Our customers spray small, steep or wet fields under contract, where a tractor can't go. We want to sell them our own battery-powered spraying drone, a quadcopter that one operator can run from a pickup.

1. Carry 16 kg of spray liquid. Take-off mass, with battery and liquid, 34 kg at most.
2. Fly 10 minutes on one battery, taking off full and landing empty, with a tenth of the charge left.
3. Use the pack we already stock: 44.4 V, 16 Ah, 4.7 kg, 88 x 152 x 255 mm over its handle, contacts in its foot.
4. Full thrust at least 1.4 times the take-off weight at 44.4 V, for gusts on slopes.
5. Spray at least 6 L/min through standard 110-degree flat-fan tips, and don't drip when shut off.
6. Ready to fly, with rotors turning, no more than 1.9 m in length or width. For the pickup, no more than 1300 x 800 x 600 mm. One person makes the change without tools.
7. One person in gloves changes the battery and lifts out the tank for rinsing, without tools.
8. Survive a fully loaded landing that comes down on one leg first.
9. Work outdoors in spray mist, dust and dew. Follow the ground, detect obstacles ahead, send a forward picture, and work at dusk.
10. We expect to build 600 a year. Parts and assembly should cost under 3,500 dollars each, without the battery.
11. We are an assembler. We have no heat treatment of our own, so any temper must arrive certified. Tooling has to pay back at this volume.

**Design reasoning**

The mass limit rules everything. 34 kg less 16 kg of liquid leaves 18 kg ready to fly, and the pack takes 4.7 of that, so the aircraft itself gets 13.3 kg. A hover at 34 kg asks 34 x 9.81 / 4 = 83 N of each rotor. The pack holds 44.4 x 16 = 710 Wh. With a tenth kept back, ten minutes allow a mean draw of 3.8 kW, which is what I estimate while the mass falls from 34 to 18 kg. There is no slack in that.

**Where the liquid goes**

The liquid is the heaviest thing aboard and it disappears in flight, so it belongs near the middle of the rotors. A flat tank on top of the body is the simple answer. Over the 299 x 288 mm that is free there, 16 L stand 186 mm high, with their centre about 419 mm above the ground. A tank with a deep sump through the frame brings the centre down to 289 mm, which helps on a slope, so I accept the large hole through both frame plates. The liquid's centre lies 27 mm ahead of the rotor centre: 16 x 9.81 x 0.027 = 4.2 N m, or about 2 N of thrust per rotor to trim. The battery stands upright in a cage behind; electronics and pumps balance it in front.

The frame is two 1.5 mm plates, 50 mm apart, with rails, beams, arm sockets and leg blocks between them. Laser-cut 6061 sheet would be cheaper, but two such plates weigh 0.8 kg. In carbon laminate of the same thickness they weigh 0.5 kg, and the mass limit decides for that. A glass ply on each face keeps the carbon from corroding the aluminium, and the plates' nuts and standoffs are bonded, because pressing them in would split the laminate.

**Arms that fold past each other**

The rotors stand 1032 mm apart fore and aft and 1020 mm across. A blade tip runs 341 mm from its axis, so the aircraft covers 2 x (516 + 341) = 1714 mm by 1702 mm. Larger discs would save power, but at blade height the canopy comes within about 425 mm of the front rotor axes, and I want the 85 mm that is left.

Plug-in arms would pack smallest, but each needs its power, signal and hose joints remade in the field. I hinge them on upright pins, and leads and hose pass unbroken with a loop of slack. Rear arms laid straight back would put their motors 619 mm behind the rotor centre and make the package about 1480 mm long. So all four swing forward: the front ones 54 degrees, then the rear ones 135 degrees outside them. That gives about 1150 x 780 x 510 mm. Sprung index plungers lock the open arms, in front at the knuckle and behind through a stay to the side rail.

The rear arm is the hard one. At full thrust, 150 N at 708 mm bend its root with 106 N m. The 40 x 37 mm carbon tube sees 150 x 642 / 1650 = 58 MPa where it leaves its spigot. Across the 38 mm high knuckle the moment becomes 2.8 kN, which shears the 8 mm pin at 56 MPa. Around the pin holes I estimate 146 MPa in the jaw and 175 MPa in the knuckle. A356 as cast yields at 80 to 90 MPa, so the jaws and the front knuckles are A356-T6, bought with a certificate because we can't age them ourselves. That yields at 185 MPa, too close to the rear knuckle's 175, so the rear one is milled from certified 6061-T6, dearer but good for at least 240. These sums cover a single pull: the fatigue life of jaws and knuckles under thrust and vibration is still to be worked out.

**Rotors and pods**

Direct drive avoids a gearbox. A 135 rpm/V outrunner gives 3.5 N m at 50 A and 5.6 N m at 80 A; the hover takes 2.8 N m and full speed 5.2 N m. At 44.4 V a rotor still lifts 135 N. Two 6901 bearings, 23 mm between centres, carry the shaft, with a spacer between their inner rings so that clamping doesn't load the balls.

The blades must fold, or they would overhang the package. Each turns on a sleeve between a milled 7075 hub and a strap. At 5000 rpm an 84 g blade with its centre of mass 135 mm out pulls with 0.084 x 0.135 x 524² = 3.1 kN, so the M6 pivot screw works at 77 MPa in double shear. Moulded PA6-GF30 suits 4800 blades a year and the price aim, where laid-up carbon doesn't. It also makes the blade root the part I trust least.

Each pod holds motor, speed controller, lamp and nozzle. It is a hollow shape with a tube socket, needed 2400 times a year: milled from solid, most of the block becomes chips, so I have it investment cast and machine only the motor seat, the tube bore and the holes. The controller lies on a finned cover through which the spray liquid runs. At 1.5 L/min that liquid takes away about 105 W for each degree it warms. With the spray off, the fins must cool the controller alone; its temperature then has to be worked out and measured.

**Spray line**

A boom would have to fold as well. The pods already hang 510 mm out on either side, so each carries a drip valve and two tips. Eight 025 tips pass 1 L/min each at 3 bar, so 6 L/min needs 3 x 0.75² = 1.7 bar. Two pumps, rated 4 L/min each, feed one side each. The valves shut below 0.7 bar. The tank empties through a dip hose and a self-closing coupling, so it lifts out without a hose to undo. It is rotomoulded polyethylene: a blow mould costs too much for 600 tanks a year.

**Legs, covers and wiring**

The legs are moulded in glass-filled nylon as two ribbed shells each, welded along two edges. That is eight moulds, and they need the whole run to pay back. Camera, obstacle radar and spotlights share a moulded bracket under the nose, and the ground radar hangs under the pump tray.

The hover's 120 A leave the battery in two pairs of 8 AWG, 60 A each, one pair on either side of the tank. They end on a coated distribution board under the canopy, behind foam seals. A 12 AWG pair, a signal lead and an 8 mm hose run inside each arm.

Assembly starts on the belly plate: sockets, rails, tank liner, beams, pumps and wiring, then the deck closes the box. Cage, legs and nose bracket follow, then the arms, each built on the bench. Electronics, covers and propellers follow, and tank and battery drop in last. In service the canopy comes off with four screws, and a pod's cover drops on a loop of motor lead.

**Check against the brief**

1. Missed. I reckon 14.8 kg without battery, 19.5 kg with it, and 35.5 kg with 16 kg of liquid. The limit allows about 14.5 L. The tank holds 15.2 L to the filler's lip, so plain water falls short of 16 kg in any case. Even with the carbon plates, the aircraft must lose 1.5 kg and whatever the changes below add, and the tank must gain 0.8 L. Where that weight can come off is to be worked out; or would a smaller load do?
2. Missed. The extra mass raises the mean draw to about 4.13 kW: 639 Wh / 4.13 kW = 9.3 minutes. At 34 kg and 3.8 kW it flies 10.1, so the same cut would only just do, and the 3.8 kW must still be measured in flight.
3. Met: the cage and socket take the stocked pack, whose 88 x 152 mm pass through openings of 90 x 154 mm in both plates.
4. To be tested: the rotors give 4 x 135 / (35.5 x 9.81) = 1.55, but full thrust draws up to 290 A. A single terminal on the board, rated 85 A, would then carry a mains cable's 145 A, so each mains cable ends in a two-hole lug on two terminals, at 73 A each. The battery's socket, rated 200 A, still carries all 290 A, so the flight controller is set to allow full thrust for 5 seconds at a time. The pack's own fuse and protection must bear it too, at 290 / 16 = 18 C, which its data sheet has to confirm.
5. To be tested: the pumps are rated for 8 L/min in all, but line losses aren't measured. Whether the drip valves keep all eight tips dry after shut-off needs a trial as well.
6. Met, with the blades tied pointing aft: 1714 x 1702 mm open against 1.9 m, about 1150 x 780 x 510 mm folded against 1300 x 800 x 600 mm, by hand. Nothing in the model keeps the folded rotors from turning, and a blade that swings out breaks the 800 mm, so hand-fastened blade ties must be added. Nothing latches the folded arms, so a 2 m webbing strap with a hand buckle comes in the box, and goes round all four tubes ahead of the nose for the road, with a turn round each front one, which could otherwise swing out against the rear one. Folded, the aircraft stands firmly only with the battery in. Longer skids must keep it from tipping without the battery, by a length to be worked out.
7. To be tested. Both catches work by hand, but the tank's release tab is under the belly, and a full tank weighs 17 kg.
8. Missed on paper: I estimate up to 16 MPa in a leg that carries a quarter of the weight, so 64 MPa with the whole weight on one, against about 100 MPa at break. The shock of landing comes on top, and a sudden load alone makes it 128 MPa. The leg walls must grow to suit the sinking speed, which adds weight, before a drop test.
9. The sensors and lamps are there; sealing is to be tested.
10. Not costed; parts and assembly must be priced against the 3,500 dollars before release. Cast pods, moulded blades and the rotomoulded tank serve the aim; carbon plates and milled knuckles work against it.
11. The hinge castings and the stock of the rear knuckles arrive heat treated, with certificates. The other tempered stock, such as the hubs' 7075-T6 and the rails' 5052-H32, must be bought the same way. Payback of the leg moulds and the other tooling isn't costed, and has to be before any is ordered.

The weak spots are these. I estimate 40 MPa at the edge of the blade eye's bore in a hover and 73 MPa at full thrust, while wet glass-filled nylon bears 35 to 45 MPa in fatigue; no blade flies before a whirl and fatigue test. The eye must be at least 73 / 35 = 2.1 times as tall, with hub and pivot screw to match. A taller eye is heavier and adds to the pull, so the three have to be worked out together. The drain cap hangs only 29 mm above the ground, where a stone can break it, so it needs a guard. And four rotors can't bring the aircraft home on three, so the flight controller is set with a fence that keeps it over the field, and the handbook has the operator keep people out of the field and of a strip round it, whose width is to be worked out. The model that follows lacks the changes that are still open: the 1.5 kg to be saved, the larger tank, the longer skids, the thicker leg walls, the taller blade eyes, the drain cap's guard, and the strap and blade ties for the road. It can't be released without them.

design.py (build123d, millimetres) builds the pieces and their assembly, and ends with product, the parts list, where each made piece names the folder of its shop programs. Its other words: bodies: what moves as one, the first standing still; joins: how the copies of a body hold; joints: a tree, each at 0 in the pose drawn; after: joints that move first; holds_by: the pair that keeps a setting, or hand, or load; stops: copies that meet at the end of a range; cables: drawn only; order: each copy with the way it comes from, and how far; show: about six seconds of the product at work; comes_out: pulls right out; along: threaded on before the wire is fixed; in_place: wound, tied or threaded where it sits; limbs: a latch, tab or flap that bends as part of its piece; yearly: how many are made in a year; spec: the ratings, loads, sizes and flows of such a product; drives: what moves each axis; tools: tool points with their payload; balances: it walks, flies, swims or balances. Part 1 of 6:

FILE: design.py
"""Agricultural spraying quadcopter. x forward, y left, z up; the origin lies on the floor amid the rotors."""

import functools
import math
from collections import namedtuple

from build123d import *


SIDES = (1, -1)  # left, right
UP, DOWN, FORE, AFT, LEFT, RIGHT = (0, 0, 1), (0, 0, -1), (1, 0, 0), (-1, 0, 0), (0, 1, 0), (0, -1, 0)
CORNERS = ((-1, -1), (1, -1), (1, 1), (-1, 1))
STANDING = (Align.CENTER, Align.CENTER, Align.MIN)
HANGING = (Align.CENTER, Align.CENTER, Align.MAX)

# Threads, holes and standard parts
PITCH = {3: 0.5, 4: 0.7, 5: 0.8, 6: 1.0, 8: 1.0}  # M8 is fine
CLEAR = {3: 3.4, 4: 4.5, 5: 5.5, 6: 6.6}
DRILL_POINT = 118
TAP_RUN_OUT = 3  # pitches of core hole under a blind thread
TAPPING_D, TAPPING_PILOT = 2.9, 2.3
CLINCH_HOLE = 4.2
LEAD_IN, DRAFT, RIB_DRAFT = 0.5, 1, 0.6
RUBBER_T, RUBBER_GAP = 2, 1.6  # flat gaskets and cushions, free and as squeezed
RUBBER_PRESS, GROMMET_LIP = 0.4, 2  # a plain grommet is this much larger than its hole; a grooved one has lips
Drilled = namedtuple("Drilled", "at way d depth tapped blind", defaults=(False, False))

# Rotor square and arms
ROTOR_X, ROTOR_Y, ARM_Z = 516, 510, 295
FRONT_HEADING, REAR_HEADING = 56.5, 146.5
FRONT_REACH, REAR_REACH = 441, 708  # along the arm, from its hinge pin to the motor's axis
FRONT_FOLD, REAR_FOLD = 54, 135  # for transport all four swing forward, the rear ones outside the front ones
TUBE_D, TUBE_BORE, TUBE_PLAY = 40, 37, 0.06

# Centre frame: two plates with sockets, rails and beams between them
FRAME_H, FRAME_Y, PLATE_T = 50, 133, 1.5
FRAME_LOW, FRAME_HIGH = ARM_Z - FRAME_H / 2, ARM_Z + FRAME_H / 2
BELLY_Z, DECK_Z = FRAME_LOW - PLATE_T, FRAME_HIGH + PLATE_T

# Canopy. A row: x, the ridge's z, then (y, z) of crest, valley and shoulder
CANOPY_ROWS = [
    (172, 442, (79, 438), (91, 415), (149.5, 382)),
    (220, 439, (76, 434.5), (88, 412), (148, 379.5)),
    (268, 432.5, (75, 427), (87, 406.5), (145, 372)),
    (316, 417, (73, 410), (84, 393), (138.5, 357)),
    (364, 391, (70, 381), (80, 370), (129.5, 334)),
    (412, 353, (66, 339), (75, 333), (117.5, 304)),
    (464, 300, (59.5, 287), (67.5, 283), (99.5, 265)),
]
CANOPY_WALL, CANOPY_BASE, CANOPY_ARCH_R = 2, 250, 24
CANOPY_EDGE = [(178, 450), (178, 322), (183, 317.5), (355, 316), (369, 260), (470, 257), (470, 450)]  # x, z
CANOPY_BAY = [(170, 152), (216, 108)]  # where the tank's nose stands in it
NOSE_X, NOSE_BOW, NOSE_FACET, NOSE_OVERHANG = 461, ((456, 28), (430, 90)), ((452, 44), (396, 123)), 10  # the lamps' facets lean out toward the brow
CANOPY_RIB = [(322, 35, 411, 1), (348, 36, 402, 6), (380, 34, 380, 4), (410, 32, 352, 3), (438, 30, 322, 1)]  # x, y, top, half width
HEADLAMP = [(-44, -14), (-21, 15), (37, 22), (43, 4), (36, -23), (-35, -23)]  # on the facet: outward, up
HEADLAMP_FLOOR, LENS_TABLE, LENS_CROWN = 0.6, 0.5, 3  # the bucket's floor and the lens's middle facet, as shares of the outline; that facet's rise
HEADLAMP_DEPTH, HEADLAMP_Z, LENS_T, LENS_SEAT, LENS_LEDGE, LENS_PLAY = 12, 289, 2, 0.8, 2, 0.3
BEAK = [(461, 0, 300), (445, 57, 302), (431, 32, 274), (439, 0, 272), (462, 0, 260), (451, 38, 263)]  # left half of the hollow between brow, beak and chin
CANOPY_BOSSES, CANOPY_BOSS_D, CANOPY_BOSS_H = [(190, 139), (316, 129)], 8.5, 10
LAMP_WIRE_HOLE = 8

# Tank
TANK_WALL, TANK_PAD_H = 2.3, 4
TANK_FLOOR = DECK_Z + TANK_PAD_H
TANK_R, SUMP_Z, TANK_LIFT, LIQUID_CENTRE = 10, 50, 300, (27, 0, 289)
TANK_SEAT = TANK_FLOOR + TANK_R
# Its body. A row: x, the middle's z, then (y, z) of the flank's top, the shoulder's edge, the valley, the crest and the finger dish
TANK_ROWS = [
    (-77, 394, (125, 379), (110, 391), (86, 392), (70, 393), (40, 394)),
    (-64, 404, (136, 385), (116, 402), (86, 403), (70, 403.5), (40, 404)),
    (-46, 420, (140, 389), (121, 415), (86, 419), (70, 420), (40, 420)),
    (-14, 436, (140, 390), (123, 416), (86, 421), (73, 438), (40, 437)),
    (44, 430, (140, 390), (124, 415), (86, 420), (73, 439), (40, 431)),
    (70, 429, (140, 389), (130, 411), (86, 420), (73, 439), (40, 430)),
    (96, 430, (144, 385), (140, 402), (86, 419), (73, 439), (40, 431)),
    (124, 444, (144, 383), (140, 400), (86, 419), (73, 437), (40, 442)),
    (152, 446, (144, 381), (140, 398), (86, 418), (73, 434), (40, 444)),
    (170, 446, (141, 380), (137, 398), (86, 418), (73, 440), (40, 444)),
    (188, 445, (127, 386), (123, 403), (86, 417), (73, 440), (40, 443)),
    (206, 443, (110, 393), (107, 409), (86, 415), (73, 438), (40, 441)),
]
TANK_BLENDS, TANK_END_R, TANK_STEP = (12, 12, 8, 5, 6, 14), 8, 4  # how far each corner's blend reaches along its sides, from the floor's up
# Sump and handle: rounded blocks, each given by the left half of its core's corners and the radius round them
SUMP_PLAN = [(-70, 86), (-48, 102), (7, 102), (52, 73)]
WELL_PLAN = [SUMP_PLAN[0], (-45, 104), (3.5, 104), SUMP_PLAN[-1]]  # round the sump and its side ribs
SUMP_BLOCKS = [
    ([*((x, y, z) for x, y in SUMP_PLAN for z in (SUMP_Z + 24, 350)), (30, 50, SUMP_Z + TANK_R), (-50, 50, SUMP_Z + TANK_R)], TANK_R),
    ([(x, 106, z) for x in (-35, -2) for z in (SUMP_Z + 30, 345)], 8),  # the side ribs
]
TANK_HANDLE, HANDLE_R, HANDLE_BLEND = [(6, 5, 484), (126, 5, 484), (198, 11, 434), (198, 14, 409), (6, 14, 409)], 7, 4
HANDLE_EYE, HANDLE_EYE_R = [(26, 471), (117, 471), (134, 446), (112, 418), (56, 418)], 12  # x, z
BEAD_DEPTH, BEAD_FLOOR, BEAD_RAMP = 6, 8, 9
SUMP_LEDGE_Z = 266  # just under the belly plate, the pawl hooks over the square lower flank of a bead
CAP_TOP, NECK_LEAN = (-54, 0, 475), 38
CAP_D, CAP_ACROSS, CAP_H, CAP_FLATS, CAP_CHAMFER, CAP_ROOF, CAP_VENT = 120, 117, 19, 12, 3, 3, 2
NECK_D, NECK_FOOT_D, NECK_SHOULDER, NECK_END, NECK_BLEND = 116, 134, 21, 116, 5  # shoulder and end: under the cap's top
NECK_THREAD, NECK_PITCH, NECK_MOUTH, NECK_SPIGOT, CAP_BORE, CAP_RELIEF = 112, 4, 92, 98, 107.4, (112.6, 6)  # two and a half turns; bore: as moulded
NECK_LAND, NECK_CONE, CAP_GASKET_BORE, CAP_GASKET_T, CAP_GASKET_GAP = 2, 3, 86, 3, 2  # a narrow lip squeezes the foam by a third with 80 N
COUPLING_X, STRAINER_X, TANK_PORT_D, TANK_MOUTH = 120, -10, 25, NECK_SPIGOT + 1
WELD_FLANGE_T, OUTLET_THREAD, OUTLET_TOP, PROBE_HEX = 2, 18, 10, (22, 4)  # hex: across flats, height
DRAIN_THREAD, DRAIN_BORE, DRAIN_LIP, STRAINER_D, STRAINER_TOP = 30, 21, -14, 16, 22
DIP_HOSE_D, DIP_HOSE_BORE, DIP_HOSE_TOP, BARB_L, BARB_GRIP, HOSE_CLIP = 13, 9, 395, 14, 0.3, (12.7, 14.5, 6)  # clip: inside, outside, width

# Tail cover
TAIL_PLAN = [(-62, 135.5), (-142, 135.5), (-200, 114), (-208, 102), (-208, 62), (-202, 54)]
TAIL_WALL, TAIL_LOW, TAIL_EDGE, TAIL_SEAM, TAIL_ROOF_X = 2.5, 264, 2, (-163, 127.7), -88
TAIL_ROOF, TAIL_TOP = DECK_Z + 3, DECK_Z + 5  # the roof clears the deck's screw heads
TAIL_FIN = [(-144, 88, TAIL_TOP - 1), (-144, 116, TAIL_TOP - 1), (-89, 88, TAIL_TOP - 1), (-89, 116, TAIL_TOP - 1), (-112, 90, 355), (-112, 106, 355), (-90, 90, 355), (-90, 106, 355)]
TAIL_SCREWS = [(-70, ARM_Z + 15), (-70, ARM_Z - 15)]  # x, z
TAIL_SEAT, TAIL_SEAT_DRAFT = 4, 0.52  # half width, degrees
TAIL_LAMP_W, TAIL_LAMP_H, TAIL_LAMP_Z = 70, 28, 297
TAIL_LENS_FRAME, ENGRAVED = ((58, 19), (49, 10)), 0.3  # two engraved lines scatter the light as a frame
BATTERY_WINDOW, WINDOW_FLARE = ((-184, -92), (-78, 78)), 1.3
LATCH_WINDOW = ((-174, -145), (-106, -70))

# Legs: level sections (z, corners) of the left ones, from the frame down
FOOT_L, FOOT_W, FOOT_H, FOOT_SOCKET = 46, 41, 15, 8.5
FRONT_TOE, REAR_TOE, TOE_W, TOE_X = (386, 156), (-265, 180), 14, 14  # TOE_X: from the foot's outer end
LEG_END = FOOT_H - FOOT_SOCKET
FRONT_LEG = [
    (BELLY_Z, [(270, 95), (322, 60), (346, 84), (281, 117)]),
    (154, [(422, 130), (444, 117), (459, 139), (432, 154)]),
    (FOOT_H + 1, [(FRONT_TOE[0] + i * TOE_W / 2, FRONT_TOE[1] + j * TOE_W / 2) for i, j in CORNERS]),
]
REAR_LEG = [
    (BELLY_Z, [(-187, 89), (-139, 100), (-143, 130), (-194, 109)]),
    (57, [(-307, 158), (-280, 162), (-283, 182), (-310, 178)]),
    (FOOT_H + 1, [(REAR_TOE[0] + i * TOE_W / 2, REAR_TOE[1] + j * TOE_W / 2) for i, j in CORNERS]),
]
LEG_WALL, LEG_CAP, LEG_SOLE, LEG_R, LEG_RIB, LEG_RIB_PITCH = 2.5, 4.5, 3, 2.5, 2, 45  # two ribbed shells, welded along two opposite edges
LEG_LUG_D, LEG_SLEEVE, LEG_SCREW_PITCH = 16, (5.3, 8), 24  # two bolts go through the inner shell's cap into the leg block, each in a sleeve that takes its preload
LEG_SEAM_BOW = 0.55  # at the top the seam passes behind the bolts' niches, by this share of the way to the outer corner
Leg = namedtuple("Leg", "rows root turn")  # root: x, y and heading of the bolts; the shells are drawn turned by turn, so that their moulds open along y
FRONT_LEGS, REAR_LEGS = Leg(FRONT_LEG, (305, 75, -34), -15), Leg(REAR_LEG, (-158, 102, 18), -35)
SKID_W, SKID_T, SKID_WALL, SKID_Z, SKID_START, SKID_SCREW = 35, 8, 1.5, 4.3, 12, 10  # SKID_START: from the toe
SKID_L = round(math.dist(FRONT_TOE, REAR_TOE) - 2 * SKID_START, 1)
SLIP, SOLE_RECESS, TOE_RECESS, TOE_NUT = 0.25, 2.2, 3.5, (8, 4)  # nut: across, height
FOOT_CORE, FOOT_ROOF = [(-9.5, 10), (9, 10), (9, 18), (-11.8, 18)], 3  # half of the groove round the toe, open below

# Blades. A row: x from the pivot, y and z of the leading edge, y and z of the trailing edge, thickness, edge land, camber
BLADE_ROOT_R, BLADE_ROOT_T, BLADE_DIMPLE = 15, 12, (30, 3, 5)  # dimple: x, radius, z of its floor
BLADE_SKIN, BLADE_CORE_W, BLADE_CORE_Y, BLADE_CORE_X = 4, 2.6, (3.5, 10.5), (8.5, 6, 100, 120)  # grooves core the neck out from below; x: inner and outer start, short and long end
BLADE_EYE_PCD, BLADE_EYE_HOLES = 23, 6  # blind holes core the eye's loaded half; the spokes between them hand the pull to its rim
BLADE_CORE_AFT = ((27, -15), (60, -18.5), (BLADE_CORE_X[2], -16))  # the arc of the groove where the chord widens
BLADE_ROWS = [
    (16, BLADE_ROOT_R, 0, -BLADE_ROOT_R, 0, BLADE_ROOT_T, BLADE_ROOT_T, 0),
    (38, 17, 3, -22, -3, BLADE_ROOT_T, 6, 0),  # in glass-filled nylon the neck keeps the root's thickness
    (80, 18, 6, -45, -14, 8, 0.8, 2.5),
    (190, 15, 5, -30, -4.5, 3.6, 0.8, 1.8),
    (303, 12, 5, -15, 1.2, 2, 0.8, 0.8),
    (307, 9, 4.6, -14, 1.3, 1.4, 0.8, 0.6),
]
SLEEVE_D, SLEEVE_BORE = 12, 6.1

# Motor pod: x outward along the arm from the motor's axis, z from the arm's axis
POD_PLAN = [(-56, 19), (-36, 27), (30, 27), (42, 15)]
POD_TOP, POD_LOW, POD_WALL, POD_DECK = 26, -16, 2.2, 3
POD_MOUTH, POD_SHOULDER, POD_SLEEVE_D, POD_THROAT = -104, -59, 45, 28
POD_NOSE = [(20, 31), (40, 31), (60, 11)]  # ledges over and under the lamp
POD_LAMP_LOW, POD_CHIN, POD_SWELL, POD_SWELL_X = 6, -12, 52, -66
POD_LUG_L, POD_LUG_W, POD_LUG_LOW, POD_SLIT, POD_SLIT_L = 20, 16, -30, 2, 26
POD_CLAMP_SCREWS = [(-99, -26), (-89, -26)]  # x, z
POD_PIN_X, POD_PIN_Z, POD_PIN_HOLE = -71, -26, 4.1  # a screw's tip stands in the tube's wall, and keeps the motor upright
POD_COVER_T, POD_BOSS_D = 8, 8
FIN_H, FIN_GAP, FIN_GAP_Y, STALK_LAND, POD_DRAIN = 6, 6, (7.5, 14.75, 22), 16, (-48, 3)  # the cover is the controller's heat sink; drain: x, diameter
GALLERY_D, GALLERY_PLUG = 4.2, 5  # the spray liquid runs through the cover, under the controller
POD_COVER_SCREWS = [(-31, 22), (27, 22), (27, -22), (-31, -22)]
POD_LENS_WALL, POD_LENS_LOW, POD_LENS_H, POD_LAMP_Z = 2.5, 4, 21, 14.5
POD_LAMP_DRAIN = 3  # the lower ledge stops so far short of the lens, and lets water out
ESC_X, ESC_SIZE, ESC_EAR_L, ESC_EAR_T = 5, (64, 34, 14), 10, 7  # its whole face lies on the cover, in thermal paste
PHASE_PLUG, PHASE_PLUG_AT, PHASE_PITCH = (14, 8, 16), (8, -10), 5  # on the controller's top
MOTOR_PCD, MOTOR_PILOT, PHASE_X, PHASE_HOLE, PHASE_BORE = 44, 30, 32, 10, 8.2
STALK_X = {1: 13, -1: 0}  # front and rear nozzles hang at different places
FITTING_THREAD = 12  # M12 x 1

# Outrunner: z from the pod's top
BELL_D, BELL_LOW, BELL_TOP, BELL_WALL, BELL_ROOF = 104, 2, 32, 1.5, 2.5
BELL_SLOTS, BELL_SLOT_Z, BELL_SLOT_H, BELL_SLOT_R, BELL_SLOT_SWEEP, BELL_SLOT_DEPTH = 16, 25, 3, 5, 9, 2.8
BEARING_BORE, BEARING_D, BEARING_W, BEARING_SPLIT = 12, 24, 6, 15.8  # 6901
BEARING_Z = (-6, 17)
SPACER_L, SPACER_BORE = BEARING_Z[1] - BEARING_Z[0] - BEARING_W, 12.1
CARRIER_D, CARRIER_FLANGE, CARRIER_STEP_D, CARRIER_WAIST = 76, 2, 52, 21
STATOR_D, STATOR_BORE, STATOR_Z, STATOR_H, STATOR_TEETH, COIL_OVERHANG = 92, 36, 8, 15, 24, 3
MAGNETS, MAGNET_T, AIR_GAP, GLUE_GAP = 28, 1.5, 0.5, 0.06
SHAFT_FLANGE_D, SHAFT_FLANGE_T, SHAFT_PILOT, SHAFT_PILOT_H, SHAFT_COLLAR, SHAFT_THREAD_L = 30, 5, 10, 5.5, 15, 11
END_PLAY, FIT_PLAY, BEARING_PRESS = 0.1, 0.04, 0.01  # journals k5, seats M6; each ring also lies against a shoulder or the end washer

# Propeller hub: z from the bell's top
HUB_D, HUB_BASE, HUB_PCD, HUB_W = 38, 4, 23, 18
HUB_POST, HUB_ARM_Z, PIVOT_X = (12, 18.5), (1, 7), 34
BLADE_WASHER_D, BLADE_WASHER_T = 20, 0.5  # the pivot screw clamps the sleeve; a rubber cushion sets the friction
BLADE_Z = HUB_ARM_Z[1] + BLADE_WASHER_T + BLADE_ROOT_T / 2
HUB_H = HUB_ARM_Z[1] + 2 * BLADE_WASHER_T + BLADE_ROOT_T + RUBBER_GAP
STRAP_T, STRAP_BOSS_D, STRAP_BOSS_H, STRAP_CHAMFER, STRAP_HOLE = 3, 17, 3.6, 1.8, 6.2
STRAP_RECESS_D, STRAP_SEAT = 11, 4  # the pivot screws' heads lie sunk in the bosses
STRAP_EYE, STRAP_SWELL, STRAP_WINDOW = 10, 23, (16, 15, 9, 3.5)  # window: x, length, width, corner radius
BLADE_FOLD = 90
HUB_ANGLES, BLADE_LAGS = (146, 35, 66, 128), ((-4, 4), (1, -1), (-4, 4), (-2, 1))
# A rotor lifts 83 N at 3700 rpm and 2.8 N m (hover at 34 kg). On a charged pack it reaches 150 N at 5000 rpm and 5.2 N m, at 44.4 V still 135 N
ROTOR_RPM, ROTOR_RATED, ROTOR_PEAK = 5000, 3.5, 5.6  # N m of the 135 KV winding at 50 A and at 80 A

POD_HOLES = [
    *(Drilled((x, y, POD_LOW), UP, 3, 8, True, True) for x, y in POD_COVER_SCREWS),
    Drilled((POD_PIN_X, 0, POD_PIN_Z), UP, 4, 1 - POD_PIN_Z - TUBE_D / 2, True),
    *(Drilled((POD_COVER_SCREWS[1][0], side * POD_NOSE[0][1], POD_LAMP_Z), (0, -side, 0), 3, 7, True, True) for side in SIDES),
    *(Drilled((x, -POD_LUG_W / 2, z), LEFT, CLEAR[3], POD_LUG_W / 2) for x, z in POD_CLAMP_SCREWS),
    *(Drilled((x, POD_LUG_W / 2, z), RIGHT, 3, POD_LUG_W / 2, True) for x, z in POD_CLAMP_SCREWS),
]

# Arm hinges: a knuckle in the tube's root swings in an open jaw. x outward along a left arm from the pin, y and z from the arm's axis
# At full thrust a rear arm bends its root with 106 N m: 41 MPa in the spigot, 56 MPa of shear in the pin
PIN_Y, PIN_D, PIN_PLAY, PIN_HEAD, PIN_SHORT, PIN_THREAD_L = -27, 8, 0.03, (12, 2), 0.1, 10  # head: diameter, height
JAW_BACK, JAW_FACE, JAW_FLANK, JAW_LUG_R, JAW_GAP, JAW_POST_Y, JAW_CORNER, JAW_THROAT = -48, -24, 29, 9, 38.1, -22, 5.5, 30
JAW_HEEL = [(JAW_BACK, -28), (-36, -28), (-30, PIN_Y - JAW_LUG_R)]  # clears the side beam
JAW_SCREWS, TONGUE_SCREW_X = [(-42, 21), (-30, 21), (-42, -19)], (-42, -30)
JAW_POCKETS = [(1, -36, 13.5, 17, 15), (-1, -22.5, 12.5, 10, 17), (-1, -13.2, 15, 4.5, 8), (-1, -13.2, 0, 4.5, 12)]  # flank, x, z above and below, length, height
JAW_POCKET_DEPTH, JAW_POCKET_R = 4, 2
KNUCKLE_D, KNUCKLE_H, KNUCKLE_BORE, EAR_R, SPIGOT_X, SPIGOT_L, ROOT_SCREW_X = 42, 38, 28, 8, 11, 55, 46
STOP_REACH, STOP_H = 6, 20  # a nose on the ear meets the jaw's post so far outside the pin, when the arm is folded
LOCK_AT, LOCK_HOLE = (-14, -2), 5.1  # an index plunger under each front jaw locks its knuckle
PLUNGER_THREAD, PLUNGER_STUD, PLUNGER_PIN, PLUNGER_STROKE, PLUNGER_HEX, PLUNGER_KNOB = 8, 7, 5, 5, (10, 5), (16, 10)  # hex, knob: across, height

# Plates, rails and beams
PLATE_Y = FRAME_Y - 0.5
PLATE_REAR = [(-198, 58), (-204, 66), (-204, 100), (-197, 111), (-141, PLATE_Y)]
PLATE_EAR = [(82, 150), (93, 152), (121, PLATE_Y)]  # over and under a rear jaw
DECK_NOSE = [(218, 144), (244, 142), (268, 140), (292, 138), (316, 134), (364, 124.7), (386, 119), (397, 112), (404, 104), (412.5, 87), (418, 71), (424, 61), (432, 37), (438, 0)]  # follows the canopy
DECK_FRONT = [(6, PLATE_Y), (42, 119), (62, 119), *PLATE_EAR, (179, PLATE_Y), (184, 144), *DECK_NOSE]
BELLY_FRONT = [(76, PLATE_Y), *PLATE_EAR, (230, PLATE_Y), (235, 138), (298, 137), (305, 130), (305, 117), (352, 87), (392, 56)]
SUMP_PLAY, BATTERY_PLAY = 3, 1
DECK_OPENINGS = [((146, 196), (-70, -8)), ((146, 196), (8, 70))]
CABLE_SLOTS = [((236, 249), (-53, 53)), ((253, 267), (-53, -41)), ((271, 281), (-54, 54)), ((352, 364), (-28, 28))]  # under the cable seal
WELL_PLAY, WELL_WALL, WELL_LIP, WELL_RIB = 0.6, 1.6, 1.5, 2.4
PAWL_W, PAWL_T, PAWL_ROOT_Z, PAWL_HOOK, PAWL_TAB, PAWL_SLIT, PAWL_SWING = 50, 2.5, 311, (4.2, 10), (11, 238), 2, 6  # hook: reach, height; tab: crank, end
PAWL_NOTCH = ((55, 80), (-28, 28))
BELLY_OPENINGS = [((140, 196), (-38, 38)), ((304, 360), (-38, 38))]
OPENING_R, EDGING_T, EDGING_LIP = 4, 1, 2
KEY_HOLE = 5  # lets a straight key through the deck to a unit's screw
MAINS_NOTCH, COUPLING_HOLE = ((-156, -128), (-90, 90)), 34
RAIL_T, RAIL_FLANGE, RAIL_BACK, RAIL_FLANGE_END, RAIL_TONGUE_H = 2, 16, -140, -4, 42
RAIL_SCREWS, RAIL_SCREW_Y = (-130, -72, -14), FRAME_Y - 10.5
RAIL_OVALS, RAIL_OVAL = [(-52, 8), (-52, -8), (-92, 8), (-92, -8), (-116, 8), (-116, -8)], (16, 10)
BEAM_L, BEAM_T, BEAM_SCREW_X, BEAM_POCKET = 104, 8, 42, (70, 42, 6, 6)  # pocket: length, height, depth, corner radius
CROSS_BEAM_X, SIDE_BEAM_X = (-191, 74, 374), 172.5
LEG_BLOCK_L, LEG_BLOCK_W, LEG_BLOCK_Y, LEG_BLOCK_WINDOW = 34, 25, 7.5, (15, 42, 6)  # y: outboard of the bolts; window: length, height, corner radius
TANK_PADS, BATTERY_PADS = [(-56, 124), (160, 124)], [(-169, 56), (-114, 56)]

# Rear arm stays: an openwork link, clamped on the tube, swings into a fitting on the rail, where an index plunger locks it
COLLAR_X, COLLAR_W, COLLAR_D, COLLAR_SCREW_Z, COLLAR_LUG, CLAMP_GAP = 98, 12, 47, 26.5, (8, 4, 30), 1  # lug: thickness on link and cap, top
COLLAR_WINDOW = (6, 18, 1.5)
LINK_KNEE, LINK_T, LINK_H, LINK_PLAY, LINK_TOP_HOLE = 25, 8, 46, 0.2, (20.5, 5.5)  # hole: y, diameter
LINK_WINDOWS = [[(13, 20), (21, 11), (27, 20)], [(23.5, 9), (24.5, 6), (33.5, 6), (33.5, 20), (31, 20)]]  # y, z of the upper ones
FITTING_SIZE, FITTING_BACK, FITTING_HORN, FITTING_LOCK, FITTING_SCREW_Z, FITTING_CHEEK = (25, 25, 16), 3, 13, 9.5, 8.5, 7.4  # length, height, depth; back, horn and lock: from the rail; cheek: holds the plunger

# Antennas on the rear arms: z from the arm's axis
ANTENNA_X = 258  # from the hinge pin
HOLDER_L, HOLDER_W, HOLDER_SCREW_Y, HOLDER_SEAT = 28, 66, 26, 6
HOLDER_MAST_D, HOLDER_TOP, HOLDER_LOW = 31, 56, -45
HOLDER_WALL, HOLDER_BOSS, INSERT_BOSS, INSERT_L, INSERT_HOLES = 2.5, 8.5, 13, 8, {3: 4, 6: 7.05}
GNSS_D, GNSS_SEAT, GNSS_TOP = 23, 38, 97
WHIP_D, WHIP_TIP_D, WHIP_L, STUD_D, STUD_L = 11, 8, 110, 6, 7
SIDE_WHIP = (165, 112)

# Battery and its cage
BATTERY_X, BATTERY_SIZE, BATTERY_EDGE = -142, (74, 146, 227), 2
BATTERY_POSTS, BATTERY_POST_Y, BATTERY_POST_TOP = (-182, -94), (48, 76), 344
BATTERY_HANDLE, HANDLE_BAR, HANDLE_ARCH = ((-171, -101), 71, 386), (20, 24, 12), (-156, -124)  # x, half width, top; grip, side bars, thickness; x of the opening under each side bar
BATTERY_WELL, BATTERY_WELL_DEPTH, BATTERY_PANEL = ((-166, -112), (-45, 45)), 5, ((-158, -116), (-41, 41))  # sunk in the lid under the handle, round a raised panel
BATTERY_BAY, BATTERY_SOCKET, BATTERY_TAPER = (32, 26), (28, 60, 14), (5, 6, 12)  # the foot tapers in x and y over this height
CAGE_X, CAGE_Y, CAGE_LOW, CAGE_T = (-186, -90), 88, 126, 1.5
CAGE_LIP, CAGE_LIP_X, CAGE_SCREWS = 18, -138, [(-128, 98.5), (-100, 98.5)]
PANEL_FLANGE, PANEL_Z, RIVET_IN, RIVET_Z = 17, (130, 264), 10.5, (140, 236)
PANEL_HOLES = [
    *([(46, z), (76, z), (76, z + 24), (46, z + 24)] for z in (140, 171, 202, 233)),
    [(6, 140), (34, 140), (24, 162), (6, 162)], [(6, 206), (22, 206), (34, 228), (6, 228)], [(6, 236), (36, 236), (36, 257), (6, 257)],
]  # y, z of the left half
CRADLE_HOLES = [shape for z in (140, 170, 200, 230) for shape in ([(-166, z), (-138, z), (-152, z + 22), (-166, z + 22)], [(-129, z), (-110, z), (-110, z + 22), (-143, z + 22)])]  # x, z
BATTERY_LOW = CAGE_LOW + CAGE_T + TANK_PAD_H
BATTERY_TOP = BATTERY_LOW + BATTERY_SIZE[2]
LATCH_FOOT, LATCH_SCREWS = ((-171, -147), (-94, -77.5), 3), [(-162.5, -89), (-153.5, -89)]
LATCH_T, LATCH_HEAD, LATCH_LEAN, LATCH_SWING = 2, (15, 375), 24.5, 13  # head: depth, top; lean and swing in degrees
LATCH_WAIST, LATCH_HOOK, LATCH_PLAY = (334, 352), (9.5, 13, 20), 0.6  # it bends between these heights; hook: reach, height, undercut in degrees
GUIDE_Y, GUIDE_Z, GUIDE_GAP, GUIDE_PLAY, GUIDE_SCREW = (66, 82.8), (2, 22, 36), 52, 0.4, (32, 79.6)
GUIDE_WALL, GUIDE_RIB_X, GUIDE_BOSS = 1.85, (GUIDE_SCREW[0], 39), (5.8, 12)
MAINS_PITCH, MAINS_RISER_Y, MAINS_CLIP_Z = 8, 81, (196, 250)
MAINS_Z, MAINS_LANE_Y, MAINS_CLIP_X = 280, 14, 270

# Deck under the canopy
BULKHEAD_X, BULKHEAD_T, BULKHEAD_FOOT, BULKHEAD_SCREW = 218.5, 1, 12.5, (226.5, 66)
BULKHEAD = [(144, DECK_Z), (144, 330), (143, 377), (140, 384), (131, 391), (113, 399), (99, 403.5), (85, 407.5), (73, 429.5), (40, 432.5), (0, 434)]  # y, z
SEAL_W, SEAL_H = 4, 4  # a foam strip on the edges of deck and bulkhead, which the canopy squeezes to 3
CABLE_SEAL = ((232, 368), (-58, 58))
BOARD_X, BOARD_SIZE, BOARD_T, BOARD_HOLES = 316, (72, 134), 1.6, (30, 62)
STANDOFF_H, SPACER_H = 8, 25
BOARD_Z = FRAME_HIGH + STANDOFF_H
SHELF_X, SHELF_Y, SHELF_Z = (252, 352), 68, BOARD_Z + BOARD_T + SPACER_H

# Pumps and their tray
PUMP_X, PUMP_HEAD_L, PUMP_HEAD_Y, PUMP_HEAD_Z = 231, 64, (26, 122), (155, 181)
PUMP_MOTOR_D, PUMP_MOTOR_Y, PUMP_SCREW_X = 44, 52, 14
PUMP_PORT_X, PUMP_PORT_Y, PUMP_PORT_D, FITTING_H = 20, 112, 10, 18
TRAY_SIZE, TRAY_T, TRAY_SCREW_Y = (70, 250, 28), 1, (44, 104)
HEIGHT_RADAR, RADAR_SCREW_X = (56, 50, 16), 20  # it hangs under the tray and looks down
METER_Y, METER_DROP, METER_L, METER_SCREW_X = 14, 22, 56, 8
TEE_AT, TEE_FEED, TEE_L, TEE_PITCH, TEE_DROP, TEE_THREAD = (200, 88), (165, 62), 40, 13, 259, 14  # feed: where its hose turns
COUPLING_THREAD, COUPLING_D, COUPLING_MOUNT, COUPLING_LOW, COUPLING_PORT_Z, PROBE_D, PROBE_L = 20, 28, 26, 254, 243, 14, 30
PROBE_SPARE = 0.5  # what is left of the coupling's stroke with the tank on its pads
DRIVER_X, DRIVER_Y, DRIVER_Z, DRIVER_SCREWS = (-17, 63), (-150, -121), (224, 260), [(28, -126), (52, -126)]
DRIVER_GLAND = (88, -128, 239)

# Sensor bar under the nose
BAR_X, BAR_T, BAR_Y, BAR_Z, BAR_CHEEK_Y, BAR_WALL = 392, 3, 93, (170, 203), 52, 2.5
GUARD_Y, GUARD_Z, GUARD_L, GUARD_WINDOWS, HOOD_L = (37, 54), (164, 203), 24, ((167, 181), (185, 199)), 15
SPOT_Y, SPOT_Z, SPOT_D, SPOT_L = 76, 182, 27, 32
CAMERA_Z, CAMERA_SIZE, CAMERA_BEZEL = 231, (68, 24, 17), (90, 30, 5)  # width, height, depth
CRADLE_T, CRADLE_H, CRADLE_GAP, CAMERA_PIVOT = 1.5, 18, 4, 7.5  # the camera tilts between the cradle's ears, so far from its back
OBSTACLE_Z, OBSTACLE_FACE, OBSTACLE_DEPTH = 188, [(36, -13), (36, 12), (29, 12), (23, 18)], 22  # half of its face
SENSOR_SCREW_Y, SENSOR_WIRE_HOLE, SPOT_WIRE, SPOT_SCREW = 24, 6, 8, 7
SENSOR_SCREWS = [(SENSOR_SCREW_Y, CAMERA_Z), (SENSOR_SCREW_Y, OBSTACLE_Z), (SPOT_Y - SPOT_SCREW, SPOT_Z), (SPOT_Y + SPOT_SCREW, SPOT_Z)]

# Nozzles: z from the underside of the pod's cover
STALK = [(32, -10), (20, -53), (15, -74)]  # diameter, down to
STALK_PCD, STALK_HOLLOW, STALK_SEAL, STALK_SEAL_DEPTH = 26, (13, 46), (14, 2), 1.5  # hollow: diameter, depth; O-ring: bore, cord
STALK_THREAD_L, STALK_BORE, THREAD_RELIEF, STALK_GASKET_D = 10, 7, (10.4, 2), 10.8
GASKET_SEAT = STALK_THREAD_L + RUBBER_GAP  # from a stud's shoulder
ELBOW_X, ELBOW_Z, ELBOW_L, ELBOW_THREAD, ELBOW_STUD, ELBOW_BOSS = -36, 9, 17, 8, 5, (15, 7)  # boss: diameter, height
VALVE_KNOB_Z, VALVE_L, BAYONET_D = -46, 72, 18
CROTCH_Z, BRANCH_ANGLE, BRANCH_D, BRANCH_L = -16, 47, 16, 34
TIP_FLANGE_T, TIP_D, TIP_FLATS = 2, 11.5, 8
HOSE_D, HOSE_BORE, PUSH_IN = 8, 6, 12  # PUSH_IN: how deep a hose sits in a push fitting
HOSE_CROSSING = 14  # one hose passes so far under another

# Boards and avionics
LAMP_BOARD, LAMP_PAD_X, TAPE_T = (25, 14), 2, 1.5
Connector = namedtuple("Connector", "width height length nose grip pitch pin_x hole")  # grip: what stands out of the socket; pin_x: from its mouth
XT60 = Connector(16, 8.4, 16, 7.5, 12, 7.2, -15, 2.7)  # for the regulator and the pumps
TERMINAL_W, TERMINAL_H, TERMINAL_X, TERMINAL_PITCH, TERMINAL_HOLE, TERMINAL_PIN, TERMINAL_PIN_HOLE = 10, 6, 28.5, 14, 4.3, 4.435, 1.85  # REDCUBE M4
LUG_T, LUG_DROP, ARM_LUG, MAINS_LUG = 1.2, 10, (11.5, 5.5), (13.5, 8.5, 15.9)  # angled lugs: from screw to barrel, the barrel's diameter, and on the mains from screw to second screw
PAD_T = 3
Case = namedtuple("Case", "length width height columns rows")  # with so many sockets in each end
FLIGHT_CONTROLLER, CAN_HUB, RECEIVER, REGULATOR = Case(46, 72, 15, 6, 1), Case(26, 62, 22, 7, 2), Case(26, 46, 22, 4, 2), Case(30, 44, 16, 3, 1)
CONTROLLER_X, MODULE_X, HUB_Y, RECEIVER_Y, REGULATOR_X = 326, 269, 24, -32, 384

# Harness. Lanes: (y, z) in a left arm's tube
MAINS_D, ARM_LEAD_D, PHASE_D, LEAD_D, COAX_D, WIRE_D = 7, 4, 3.5, 3, 2, 1.4
BEND_RATIO = 3.2
HOSE_LANE, POWER_LANES, SIGNAL_LANE, GNSS_LANE, COMPASS_LANE, WHIP_LANE = (-9, 0), ((10, -6), (10, -2)), (-7, 10), (4, 12), (-1, 12), (4, -12)
SIGNAL_RISER_X, SIGNAL_Z, POWER_Z, RAIL_LANE_Y, TAIL_LANE_Y, TONGUE_LANE = (245, 240), 311, 303, 123, 84, ((60, 35.3), (-122, 43))
SLACK_X, SLACK_DEPTH, HOSE_SLACK = {1: (216,), -1: (146, 200)}, {1: 28, -1: 50}, {1: (262, 30), -1: (140, 5)}  # loops that pay out as a front or rear arm folds
FEED_X, FEED_Y = REGULATOR_X - 8, 16  # where the 5 V leads leave the regulator's top
PUMP_RISER, LAMP_RISER_X, LAMP_GROMMET = (260, -47), 412, (4, 7, 0.75)  # grommet: bore, hole, overlap
HUB_LEADS = {"left spotlight": LEAD_D, "rear left": LEAD_D, "obstacle radar": LEAD_D, "left compass": COAX_D, "front left": LEAD_D, "height radar": LEAD_D, "left meter": COAX_D,
             "right meter": COAX_D, "pump driver": COAX_D, "tail lamp": LEAD_D, "right compass": COAX_D, "right spotlight": LEAD_D, "front right": LEAD_D, "rear right": LEAD_D}
RECEIVER_LEADS = {"left GNSS": COAX_D, "left arm whip": COAX_D, "left whip": COAX_D, "camera": LEAD_D, "right GNSS": COAX_D, "right arm whip": COAX_D, "right whip": COAX_D}

# Standard parts
BUTTON_HEADS = {3: (5.7, 1.65, 2), 4: (7.6, 2.2, 2.5), 5: (9.5, 2.75, 3), 6: (10.5, 3.3, 4)}  # ISO 7380: diameter, height, key
CAP_HEADS = {3: (5.5, 3, 2.5), 4: (7, 4, 3), 5: (8.5, 5, 4)}  # ISO 4762
THIN_NUTS = {6: (10, 3.2), 14: (21, 7), 20: (30, 10)}  # ISO 4035: across flats, height
TAPPING_HEADS = {2.9: (5.5, 2.4)}
LARGE_WASHER = (5.3, 15, 1.2)  # ISO 7093

# ---------------------------------------------------------------- shared features


def both_sides(half):
    """A closed outline from its left half."""
    return [*half, *((x, -y) for x, y in reversed(half) if y)]


def outline(points, plane=Plane.XY, radius=0, grow=0):
    """A polygon on a plane, moved outward by grow, with rounded corners."""
    area = sum(a[0] * b[1] - a[1] * b[0] for a, b in zip(points, [*points[1:], points[0]]))
    with BuildSketch(plane) as shape:
        Polygon(*(points if area > 0 else points[::-1]), align=None)
        if grow:
            offset(amount=grow, kind=Kind.INTERSECTION)
        if radius:
            fillet(shape.vertices(), radius)
    return shape.sketch


def turned(profile, mode=Mode.ADD):
    """Revolves a profile of (radius, z) about z."""
    revolve(outline(profile, Plane.XZ), Axis.Z, mode=mode)


def facing(at, way):
    """A place whose z points that way."""
    return Plane(origin=at, z_dir=way, x_dir=LEFT if abs(way[0]) == 1 else FORE if way[0] == 0 else None).location


def rod(at, way, d, length, mode=Mode.ADD):
    with Locations(facing(at, way)):
        Cylinder(d / 2, length, align=STANDING, mode=mode)


def bore(at, way, d, length):
    rod(at, way, d, length, Mode.SUBTRACT)


def block(xs, ys, zs, radius=0, mode=Mode.ADD):
    """A box between these limits, with rounded upright edges."""
    extrude(outline(rectangle(xs, ys), Plane.XY.offset(min(zs)), radius), abs(zs[1] - zs[0]), mode=mode)


def drill(holes):
    """Cuts drilled holes; a blind thread stands on its core hole and the drill's point."""
    for hole in holes:
        bore(hole.at, hole.way, hole.d, hole.depth)
        if hole.blind:
            core, depth = hole.d - PITCH[hole.d], hole.depth + TAP_RUN_OUT * PITCH[hole.d]
            bore(hole.at, hole.way, core, depth)
            with Locations(facing(hole.at, hole.way) * Pos(0, 0, depth)):
                Cone(core / 2, 0, core / 2 / math.tan(math.radians(DRILL_POINT / 2)), align=STANDING, mode=Mode.SUBTRACT)


def taper(length, draft=DRAFT):
    """What a moulded wall leans over this length."""
    return length * math.tan(math.radians(draft))


def rectangle(xs, ys):
    return [(xs[i > 0], ys[j > 0]) for i, j in CORNERS]


def drawn(points, plane, depth, radius=0, mode=Mode.ADD, draft=RIB_DRAFT):
    """A moulded rib, boss or pocket: an outline that narrows from its plane on."""
    loft([outline(points, plane.offset(z), radius and radius - taper(abs(z), draft), -taper(abs(z), draft)) for z in (0, depth)], ruled=True, mode=mode)


def peg(at, way, d, length, mode=Mode.ADD, draft=RIB_DRAFT):
    """A moulded boss or hole, which narrows from its foot on."""
    with Locations(facing(at, way)):
        Cone(d / 2, d / 2 - taper(length, draft), length, align=STANDING, mode=mode)


def circle_of(d, count, start=0):
    turns = [math.radians(start + 360 * k / count) for k in range(count)]
    return [(d / 2 * math.cos(t), d / 2 * math.sin(t)) for t in turns]


def spot(place, x=0, y=0, z=0):
    """Where a point of a placed piece lies."""
    return tuple((place * Pos(x, y, z)).position)


def heading(place, way):
    """Where a direction of a placed piece points."""
    return tuple(Vector(spot(place, *way)) - place.position)


def push_fit(at, way, length, d=HOSE_BORE):
    """The socket of a push fitting, and the passage behind it."""
    bore(at, way, HOSE_D, PUSH_IN)
    bore(at, way, d, length)


def lead_in(at, way, d):
    """Chamfers a bore's mouth."""
    with Locations(facing(at, way)):
        Cone(d / 2 + LEAD_IN, d / 2 - LEAD_IN, 2 * LEAD_IN, align=STANDING, mode=Mode.SUBTRACT)


# ---------------------------------------------------------------- canopy


def canopy_section(k, inset):
    x, ridge, crest, valley, shoulder = CANOPY_ROWS[k]
    skirt = shoulder[0] + taper(shoulder[1] - CANOPY_BASE)
    before, after = CANOPY_ROWS[max(k - 1, 0)], CANOPY_ROWS[min(k + 1, len(CANOPY_ROWS) - 1)]
    drop = inset * math.hypot(1, (after[1] - before[1]) / (after[0] - before[0]))
    top, foot = (0, ridge - drop), (skirt - inset, CANOPY_BASE - inset)
    crest, valley = ((y - 0.6 * inset, z - drop) for y, z in (crest, valley))
    shoulder = (shoulder[0] - inset, shoulder[1] - drop / 2)
    with BuildSketch(Plane.YZ.offset(x)) as section:
        with BuildLine():
            Bezier(top, (0.7 * crest[0], top[1] - 0.3 * (top[1] - crest[1])), crest)
            Line(crest, valley)
            Bezier(valley, (shoulder[0] - 2, valley[1] - 0.45 * (valley[1] - shoulder[1])), shoulder)
            Line(shoulder, foot)
            mirror(about=Plane.YZ)
            Line(foot, (-foot[0], foot[1]))
        make_face()
    return section.sketch


@functools.cache
def canopy_body(inset):
    """The lofted hood, cut off in front by the nose's pointed bow and its two lamp facets."""
    (x0, y0), (x1, y1) = NOSE_BOW
    with BuildPart() as body:
        loft([canopy_section(k, inset) for k in range(len(CANOPY_ROWS))])
        with BuildSketch():
            with BuildLine():
                for side in SIDES:
                    ThreePointArc((NOSE_X, 0), (x0, side * y0), (x1, side * y1))
                Polyline(both_sides([(x1, y1), (x1, 2 * FRAME_Y), (0, 2 * FRAME_Y)]))
            make_face()
            if inset:
                offset(amount=-inset, kind=Kind.INTERSECTION)
        extrude(amount=2 * ARM_Z, mode=Mode.INTERSECT)
        for side in SIDES:
            split(bisect_by=headlamp_plane(side).offset(-inset), keep=Keep.BOTTOM)
    return body.part


def headlamp_plane(side):
    """The facet that holds a headlamp: y points up it, z out of it."""
    (x0, y0), (x1, y1) = NOSE_FACET
    upright = Plane(((x0 + x1) / 2, side * (y0 + y1) / 2, HEADLAMP_Z), x_dir=(side * (x1 - x0), y1 - y0, 0), z_dir=(y1 - y0, side * (x0 - x1), 0))
    return Plane(upright.location * Rot(NOSE_OVERHANG, 0, 0))


def headlamp_floor(side):
    plane = headlamp_plane(side)
    return Pos(-HEADLAMP_DEPTH / plane.z_dir.X, 0, 0) * plane.location


def headlamp_outline(side, share=1):
    return [(side * share * u, share * v) for u, v in HEADLAMP]


def recess(corners, wall):
    """A faceted hollow in the nose, or with a wall the bulge that it makes inside."""
    with BuildPart() as body:
        ConvexPolyhedron(corners)
        if wall:
            offset(amount=wall, kind=Kind.ARC)
    return body.part


def nose_recesses(wall=0):
    """The two lamp buckets and the two halves of the hollow under the beak; all open forward."""
    hollows = []
    for side in SIDES:
        rim = [tuple(corner) for corner in outline(headlamp_outline(side), headlamp_plane(side).offset(0.5), grow=-LENS_LEDGE).vertices()]
        hollows.append(recess([*rim, *(spot(headlamp_floor(side), *corner) for corner in headlamp_outline(side, HEADLAMP_FLOOR))], wall))
        ahead = [(NOSE_X + 20, 1.05 * y, z + 0.1 * (z - HEADLAMP_Z)) for x, y, z in BEAK]
        hollows.append(recess([(x, side * y, z) for x, y, z in (*BEAK, *ahead)], wall))
    return hollows


@functools.cache
def canopy_skin():
    with BuildPart() as skin:
        add(canopy_body(0))
        for hollow in nose_recesses():
            add(hollow, mode=Mode.SUBTRACT)
        for side in SIDES:
            loft([outline([(side * y - half, top - 7), (side * y + half, top - 7), (side * y, top)], Plane.YZ.offset(x)) for x, y, top, half in CANOPY_RIB])
            seat = outline(headlamp_outline(side), headlamp_plane(side).offset(-LENS_SEAT), 3)
            extrude(seat, 2 * LENS_SEAT, mode=Mode.SUBTRACT)
            extrude(seat, 3 * LENS_SEAT, dir=FORE, mode=Mode.SUBTRACT)
    return skin.part


def canopy_room():
    with BuildPart() as room:
        add(canopy_body(CANOPY_WALL))
        for bulge in nose_recesses(CANOPY_WALL):
            add(bulge, mode=Mode.SUBTRACT)
        for x, y in both_sides(CANOPY_BOSSES):
            with BuildSketch(Plane((x, y, DECK_Z))):
                Circle(CANOPY_BOSS_D / 2)
                Rectangle(CANOPY_WALL, 20, align=(Align.CENTER, Align.MIN if y > 0 else Align.MAX))
            extrude(amount=CANOPY_BOSS_H, taper=-DRAFT, mode=Mode.SUBTRACT)
            rod((x, y, DECK_Z), UP, 4, CANOPY_BOSS_H)  # for an M3 heat-set insert
        for side in SIDES:
            rod(headlamp_floor(side).position + (LAMP_WIRE_HOLE / 2, 0, 0), AFT, LAMP_WIRE_HOLE, LAMP_WIRE_HOLE + 2 * CANOPY_WALL)
    return room.part


def canopy_trim():
    """What lies within the canopy's free edge."""
    with BuildPart() as kept:
        extrude(outline(CANOPY_EDGE, Plane.XZ), 2 * FRAME_Y, both=True)
        fillet(kept.edges().filter_by(Axis.Y).sort_by(Axis.X)[3], CANOPY_ARCH_R)  # over the front arms
        extrude(outline(both_sides(CANOPY_BAY)), 2 * ARM_Z, mode=Mode.SUBTRACT)
    return kept.part


def make_canopy():
    with BuildPart() as canopy:
        add(canopy_skin())
        add(canopy_room(), mode=Mode.SUBTRACT)
        add(canopy_trim(), mode=Mode.INTERSECT)
    return canopy.part


def lens_hollow(side):
    with BuildPart() as hollow:
        loft([outline(headlamp_outline(side), radius=2, grow=-LENS_LEDGE), outline(headlamp_outline(side, LENS_TABLE), Plane.XY.offset(LENS_CROWN), 2)], ruled=True)
    return hollow.part


def headlamp_lens(side):
    with BuildPart() as lens:
        loft([*(outline(headlamp_outline(side), Plane.XY.offset(z), 3, -LENS_PLAY - taper(z, 3 * DRAFT)) for z in (0, LENS_T - 0.5)),
              outline(headlamp_outline(side, LENS_TABLE), Plane.XY.offset(LENS_CROWN + LENS_T), 2)], ruled=True)
        add(lens_hollow(side), mode=Mode.SUBTRACT)
    return lens.part


def make_left_headlamp_lens():
    return headlamp_lens(1)


def make_right_headlamp_lens():
    return headlamp_lens(-1)


# ---------------------------------------------------------------- tank


def cap_place():
    return Pos(CAP_TOP) * Rot(0, -NECK_LEAN, 0)


def rounded_block(half, radius):
    with BuildPart() as body:
        ConvexPolyhedron([(x, side * y, z) for x, y, z in half for side in SIDES])
        offset(amount=radius, kind=Kind.ARC)
    return body.part


def sump_wall(end):
    """The x of the sump's front (1) or rear (-1) wall."""
    return SUMP_PLAN[-(end > 0)][0] + end * TANK_R


def sump_bead(inset):
    """The section of the groove across the front wall, in which the pawl hooks."""
    floor, air, high, edge = sump_wall(1) - BEAD_DEPTH, sump_wall(1) + BEAD_DEPTH, SUMP_LEDGE_Z + BEAD_FLOOR, LEAD_IN + inset
    return outline([(floor, SUMP_LEDGE_Z), (floor, high), (air, high + 2 * BEAD_RAMP), (air, SUMP_LEDGE_Z - BEAD_DEPTH - edge), (sump_wall(1) - edge, SUMP_LEDGE_Z)], Plane.XZ, 0.6 + inset, inset)


def eased(rows, step):
    """Rows of numbers at even steps of the first, on curves that pass through the given ones and never overshoot them."""
    rates = [[(v - u) / (b[0] - a[0]) for u, v in zip(a, b)] for a, b in zip(rows, rows[1:])]
    slopes = [rates[0], *([2 * p * q / (p + q) if p * q > 0 else 0 for p, q in zip(a, b)] for a, b in zip(rates, rates[1:])), rates[-1]]
    length, out = rows[-1][0] - rows[0][0], []
    count = round(length / step)
    for x in (rows[0][0] + length * n / count for n in range(count + 1)):
        k = max(n for n in range(len(rows) - 1) if rows[n][0] <= x)
        h = rows[k + 1][0] - rows[k][0]
        t = (x - rows[k][0]) / h
        out.append([(1 + 2 * t) * (1 - t) ** 2 * a + t * (1 - t) ** 2 * h * p + t * t * (3 - 2 * t) * b + t * t * (t - 1) * h * q for a, b, p, q in zip(rows[k], rows[k + 1], slopes[k], slopes[k + 1])])
    return out


def tank_corners(row):
    """The left half of a section, from the floor's middle to the top's."""
    return [Vector(0, TANK_FLOOR), Vector(row[2], TANK_FLOOR), *(Vector(y, z) for y, z in zip(row[2::2], row[3::2])), Vector(0, row[1])]


def tank_section(x, corners, insets, wall):
    """A section with blended corners, each of its sides moved inward by its own inset."""
    ways = [(b - a).normalized() for a, b in zip(corners, corners[1:])]
    points = [corners[0] + (0, insets[0])]
    for corner, before, after, near, far in zip(corners[1:], ways, ways[1:], insets, insets[1:]):
        points.append(corner + Vector(UP).cross(before * near + after * far) / (1 + before.dot(after)))
    points.append(corners[-1] - (0, insets[-1]))
    reaches = (0, *TANK_BLENDS, 0)
    sides = [(b - a) / math.hypot((d - c).length, p + q) for a, b, c, d, p, q in zip(points, points[1:], corners, corners[1:], reaches, reaches[1:])]
    blends = [reach - wall * a.cross(b).Z / (1 + a.dot(b)) for reach, a, b in zip(TANK_BLENDS, ways, ways[1:])]
    poles = [(point - before * reach, point, point + after * reach) for point, before, after, reach in zip(points[1:], sides, sides[1:], blends)]
    with BuildSketch(Plane.YZ.offset(x)) as section:
        with BuildLine():
            for blend in poles:
                Bezier(*blend)
            for blend, following in zip(poles, poles[1:]):
                Line(blend[-1], following[0])
            mirror(about=Plane.YZ)
            floor, top = poles[0][0], poles[-1][-1]
            Line(floor, (-floor.X, floor.Y))
            Bezier(top, points[-1], (-top.X, top.Y))
        make_face()
    return section.sketch


def tank_hull(inset):
    """The body over the deck, with its stepped shoulders, spine and finger dish; both end walls have a round edge."""
    rows = eased([(x, top, *(size for corner in corners for size in corner)) for x, top, *corners in TANK_ROWS], TANK_STEP)

    def section(k, turn=0):
        """At a row; or past an end row, so far round the edge."""
        (before, after), corners = (rows[max(k - 1, 0)], rows[min(k + 1, len(rows) - 1)]), tank_corners(rows[k])
        moves = [(b - a) / (after[0] - before[0]) for a, b in zip(tank_corners(before), tank_corners(after))]
        leans = [(p + q).dot(Vector(UP).cross((b - a).normalized())) / 2 for a, b, p, q in zip(corners, corners[1:], moves, moves[1:])]
        radius, angle = TANK_END_R - inset, math.radians(turn)
        past = radius * math.sin(angle)
        return tank_section(rows[k][0] + past, [corner + move * past for corner, move in zip(corners, moves)], [inset * math.hypot(1, lean) + radius * (1 - math.cos(angle)) for lean in leans], inset)

    last, round_edge = len(rows) - 1, (0, 22.5, 45, 67.5, 90)
    with BuildPart() as hull:
        loft([section(k) for k in range(last + 1)])
        loft([section(0, -turn) for turn in round_edge])
        loft([section(last, turn) for turn in round_edge])
    return hull.part


def tank_handle(inset):
    with BuildPart() as body:
        add(rounded_block(TANK_HANDLE, HANDLE_R - inset))
        extrude(outline(HANDLE_EYE, Plane.XZ, HANDLE_EYE_R + inset, inset), FRAME_Y, both=True, mode=Mode.SUBTRACT)
        fillet([edge for face in body.faces() for wire in face.inner_wires() for edge in wire.edges()], HANDLE_R - inset)
    return body.part


def tank_turret(inset):
    with BuildPart() as body:
        turned([(0, -NECK_SHOULDER - inset), (NECK_D / 2 - inset, -NECK_SHOULDER - inset), (NECK_FOOT_D / 2 - inset, inset - NECK_END), (0, inset - NECK_END)])
        fillet(body.edges().group_by(Axis.Z)[-1], 4 - inset)
    return body.part.moved(cap_place()).split(Plane.XY.offset(TANK_SEAT + 40))


@functools.cache
def tank_body(inset):
    """The tank's skin, or with an inset the room in it."""
    with BuildPart() as body:
        add([tank_hull(inset), tank_turret(inset)])
        foot = body.faces().filter_by(GeomType.CONE).edges()
        fillet([edge for edge in foot if edge.geom_type not in (GeomType.LINE, GeomType.CIRCLE)], NECK_BLEND + inset)
        add(tank_handle(inset))
        fillet(body.edges(Select.NEW), HANDLE_BLEND + inset)
        for half, radius in SUMP_BLOCKS:
            add(rounded_block(half, radius - inset))
        extrude(sump_bead(inset), FRAME_Y, both=True, mode=Mode.SUBTRACT)
    return body.part


def tank_ports():
    return [Drilled((COUPLING_X, 0, TANK_FLOOR), UP, TANK_PORT_D, 2 * TANK_WALL), Drilled((STRAINER_X, 0, SUMP_Z), UP, TANK_PORT_D, 2 * TANK_WALL)]


def make_tank():
    with BuildPart() as tank:
        add(tank_body(0))
        add(tank_body(TANK_WALL), mode=Mode.SUBTRACT)
        bore(CAP_TOP, heading(cap_place(), DOWN), TANK_MOUTH, NECK_SHOULDER + 2 * TANK_WALL)
        drill(tank_ports())
    return tank.part
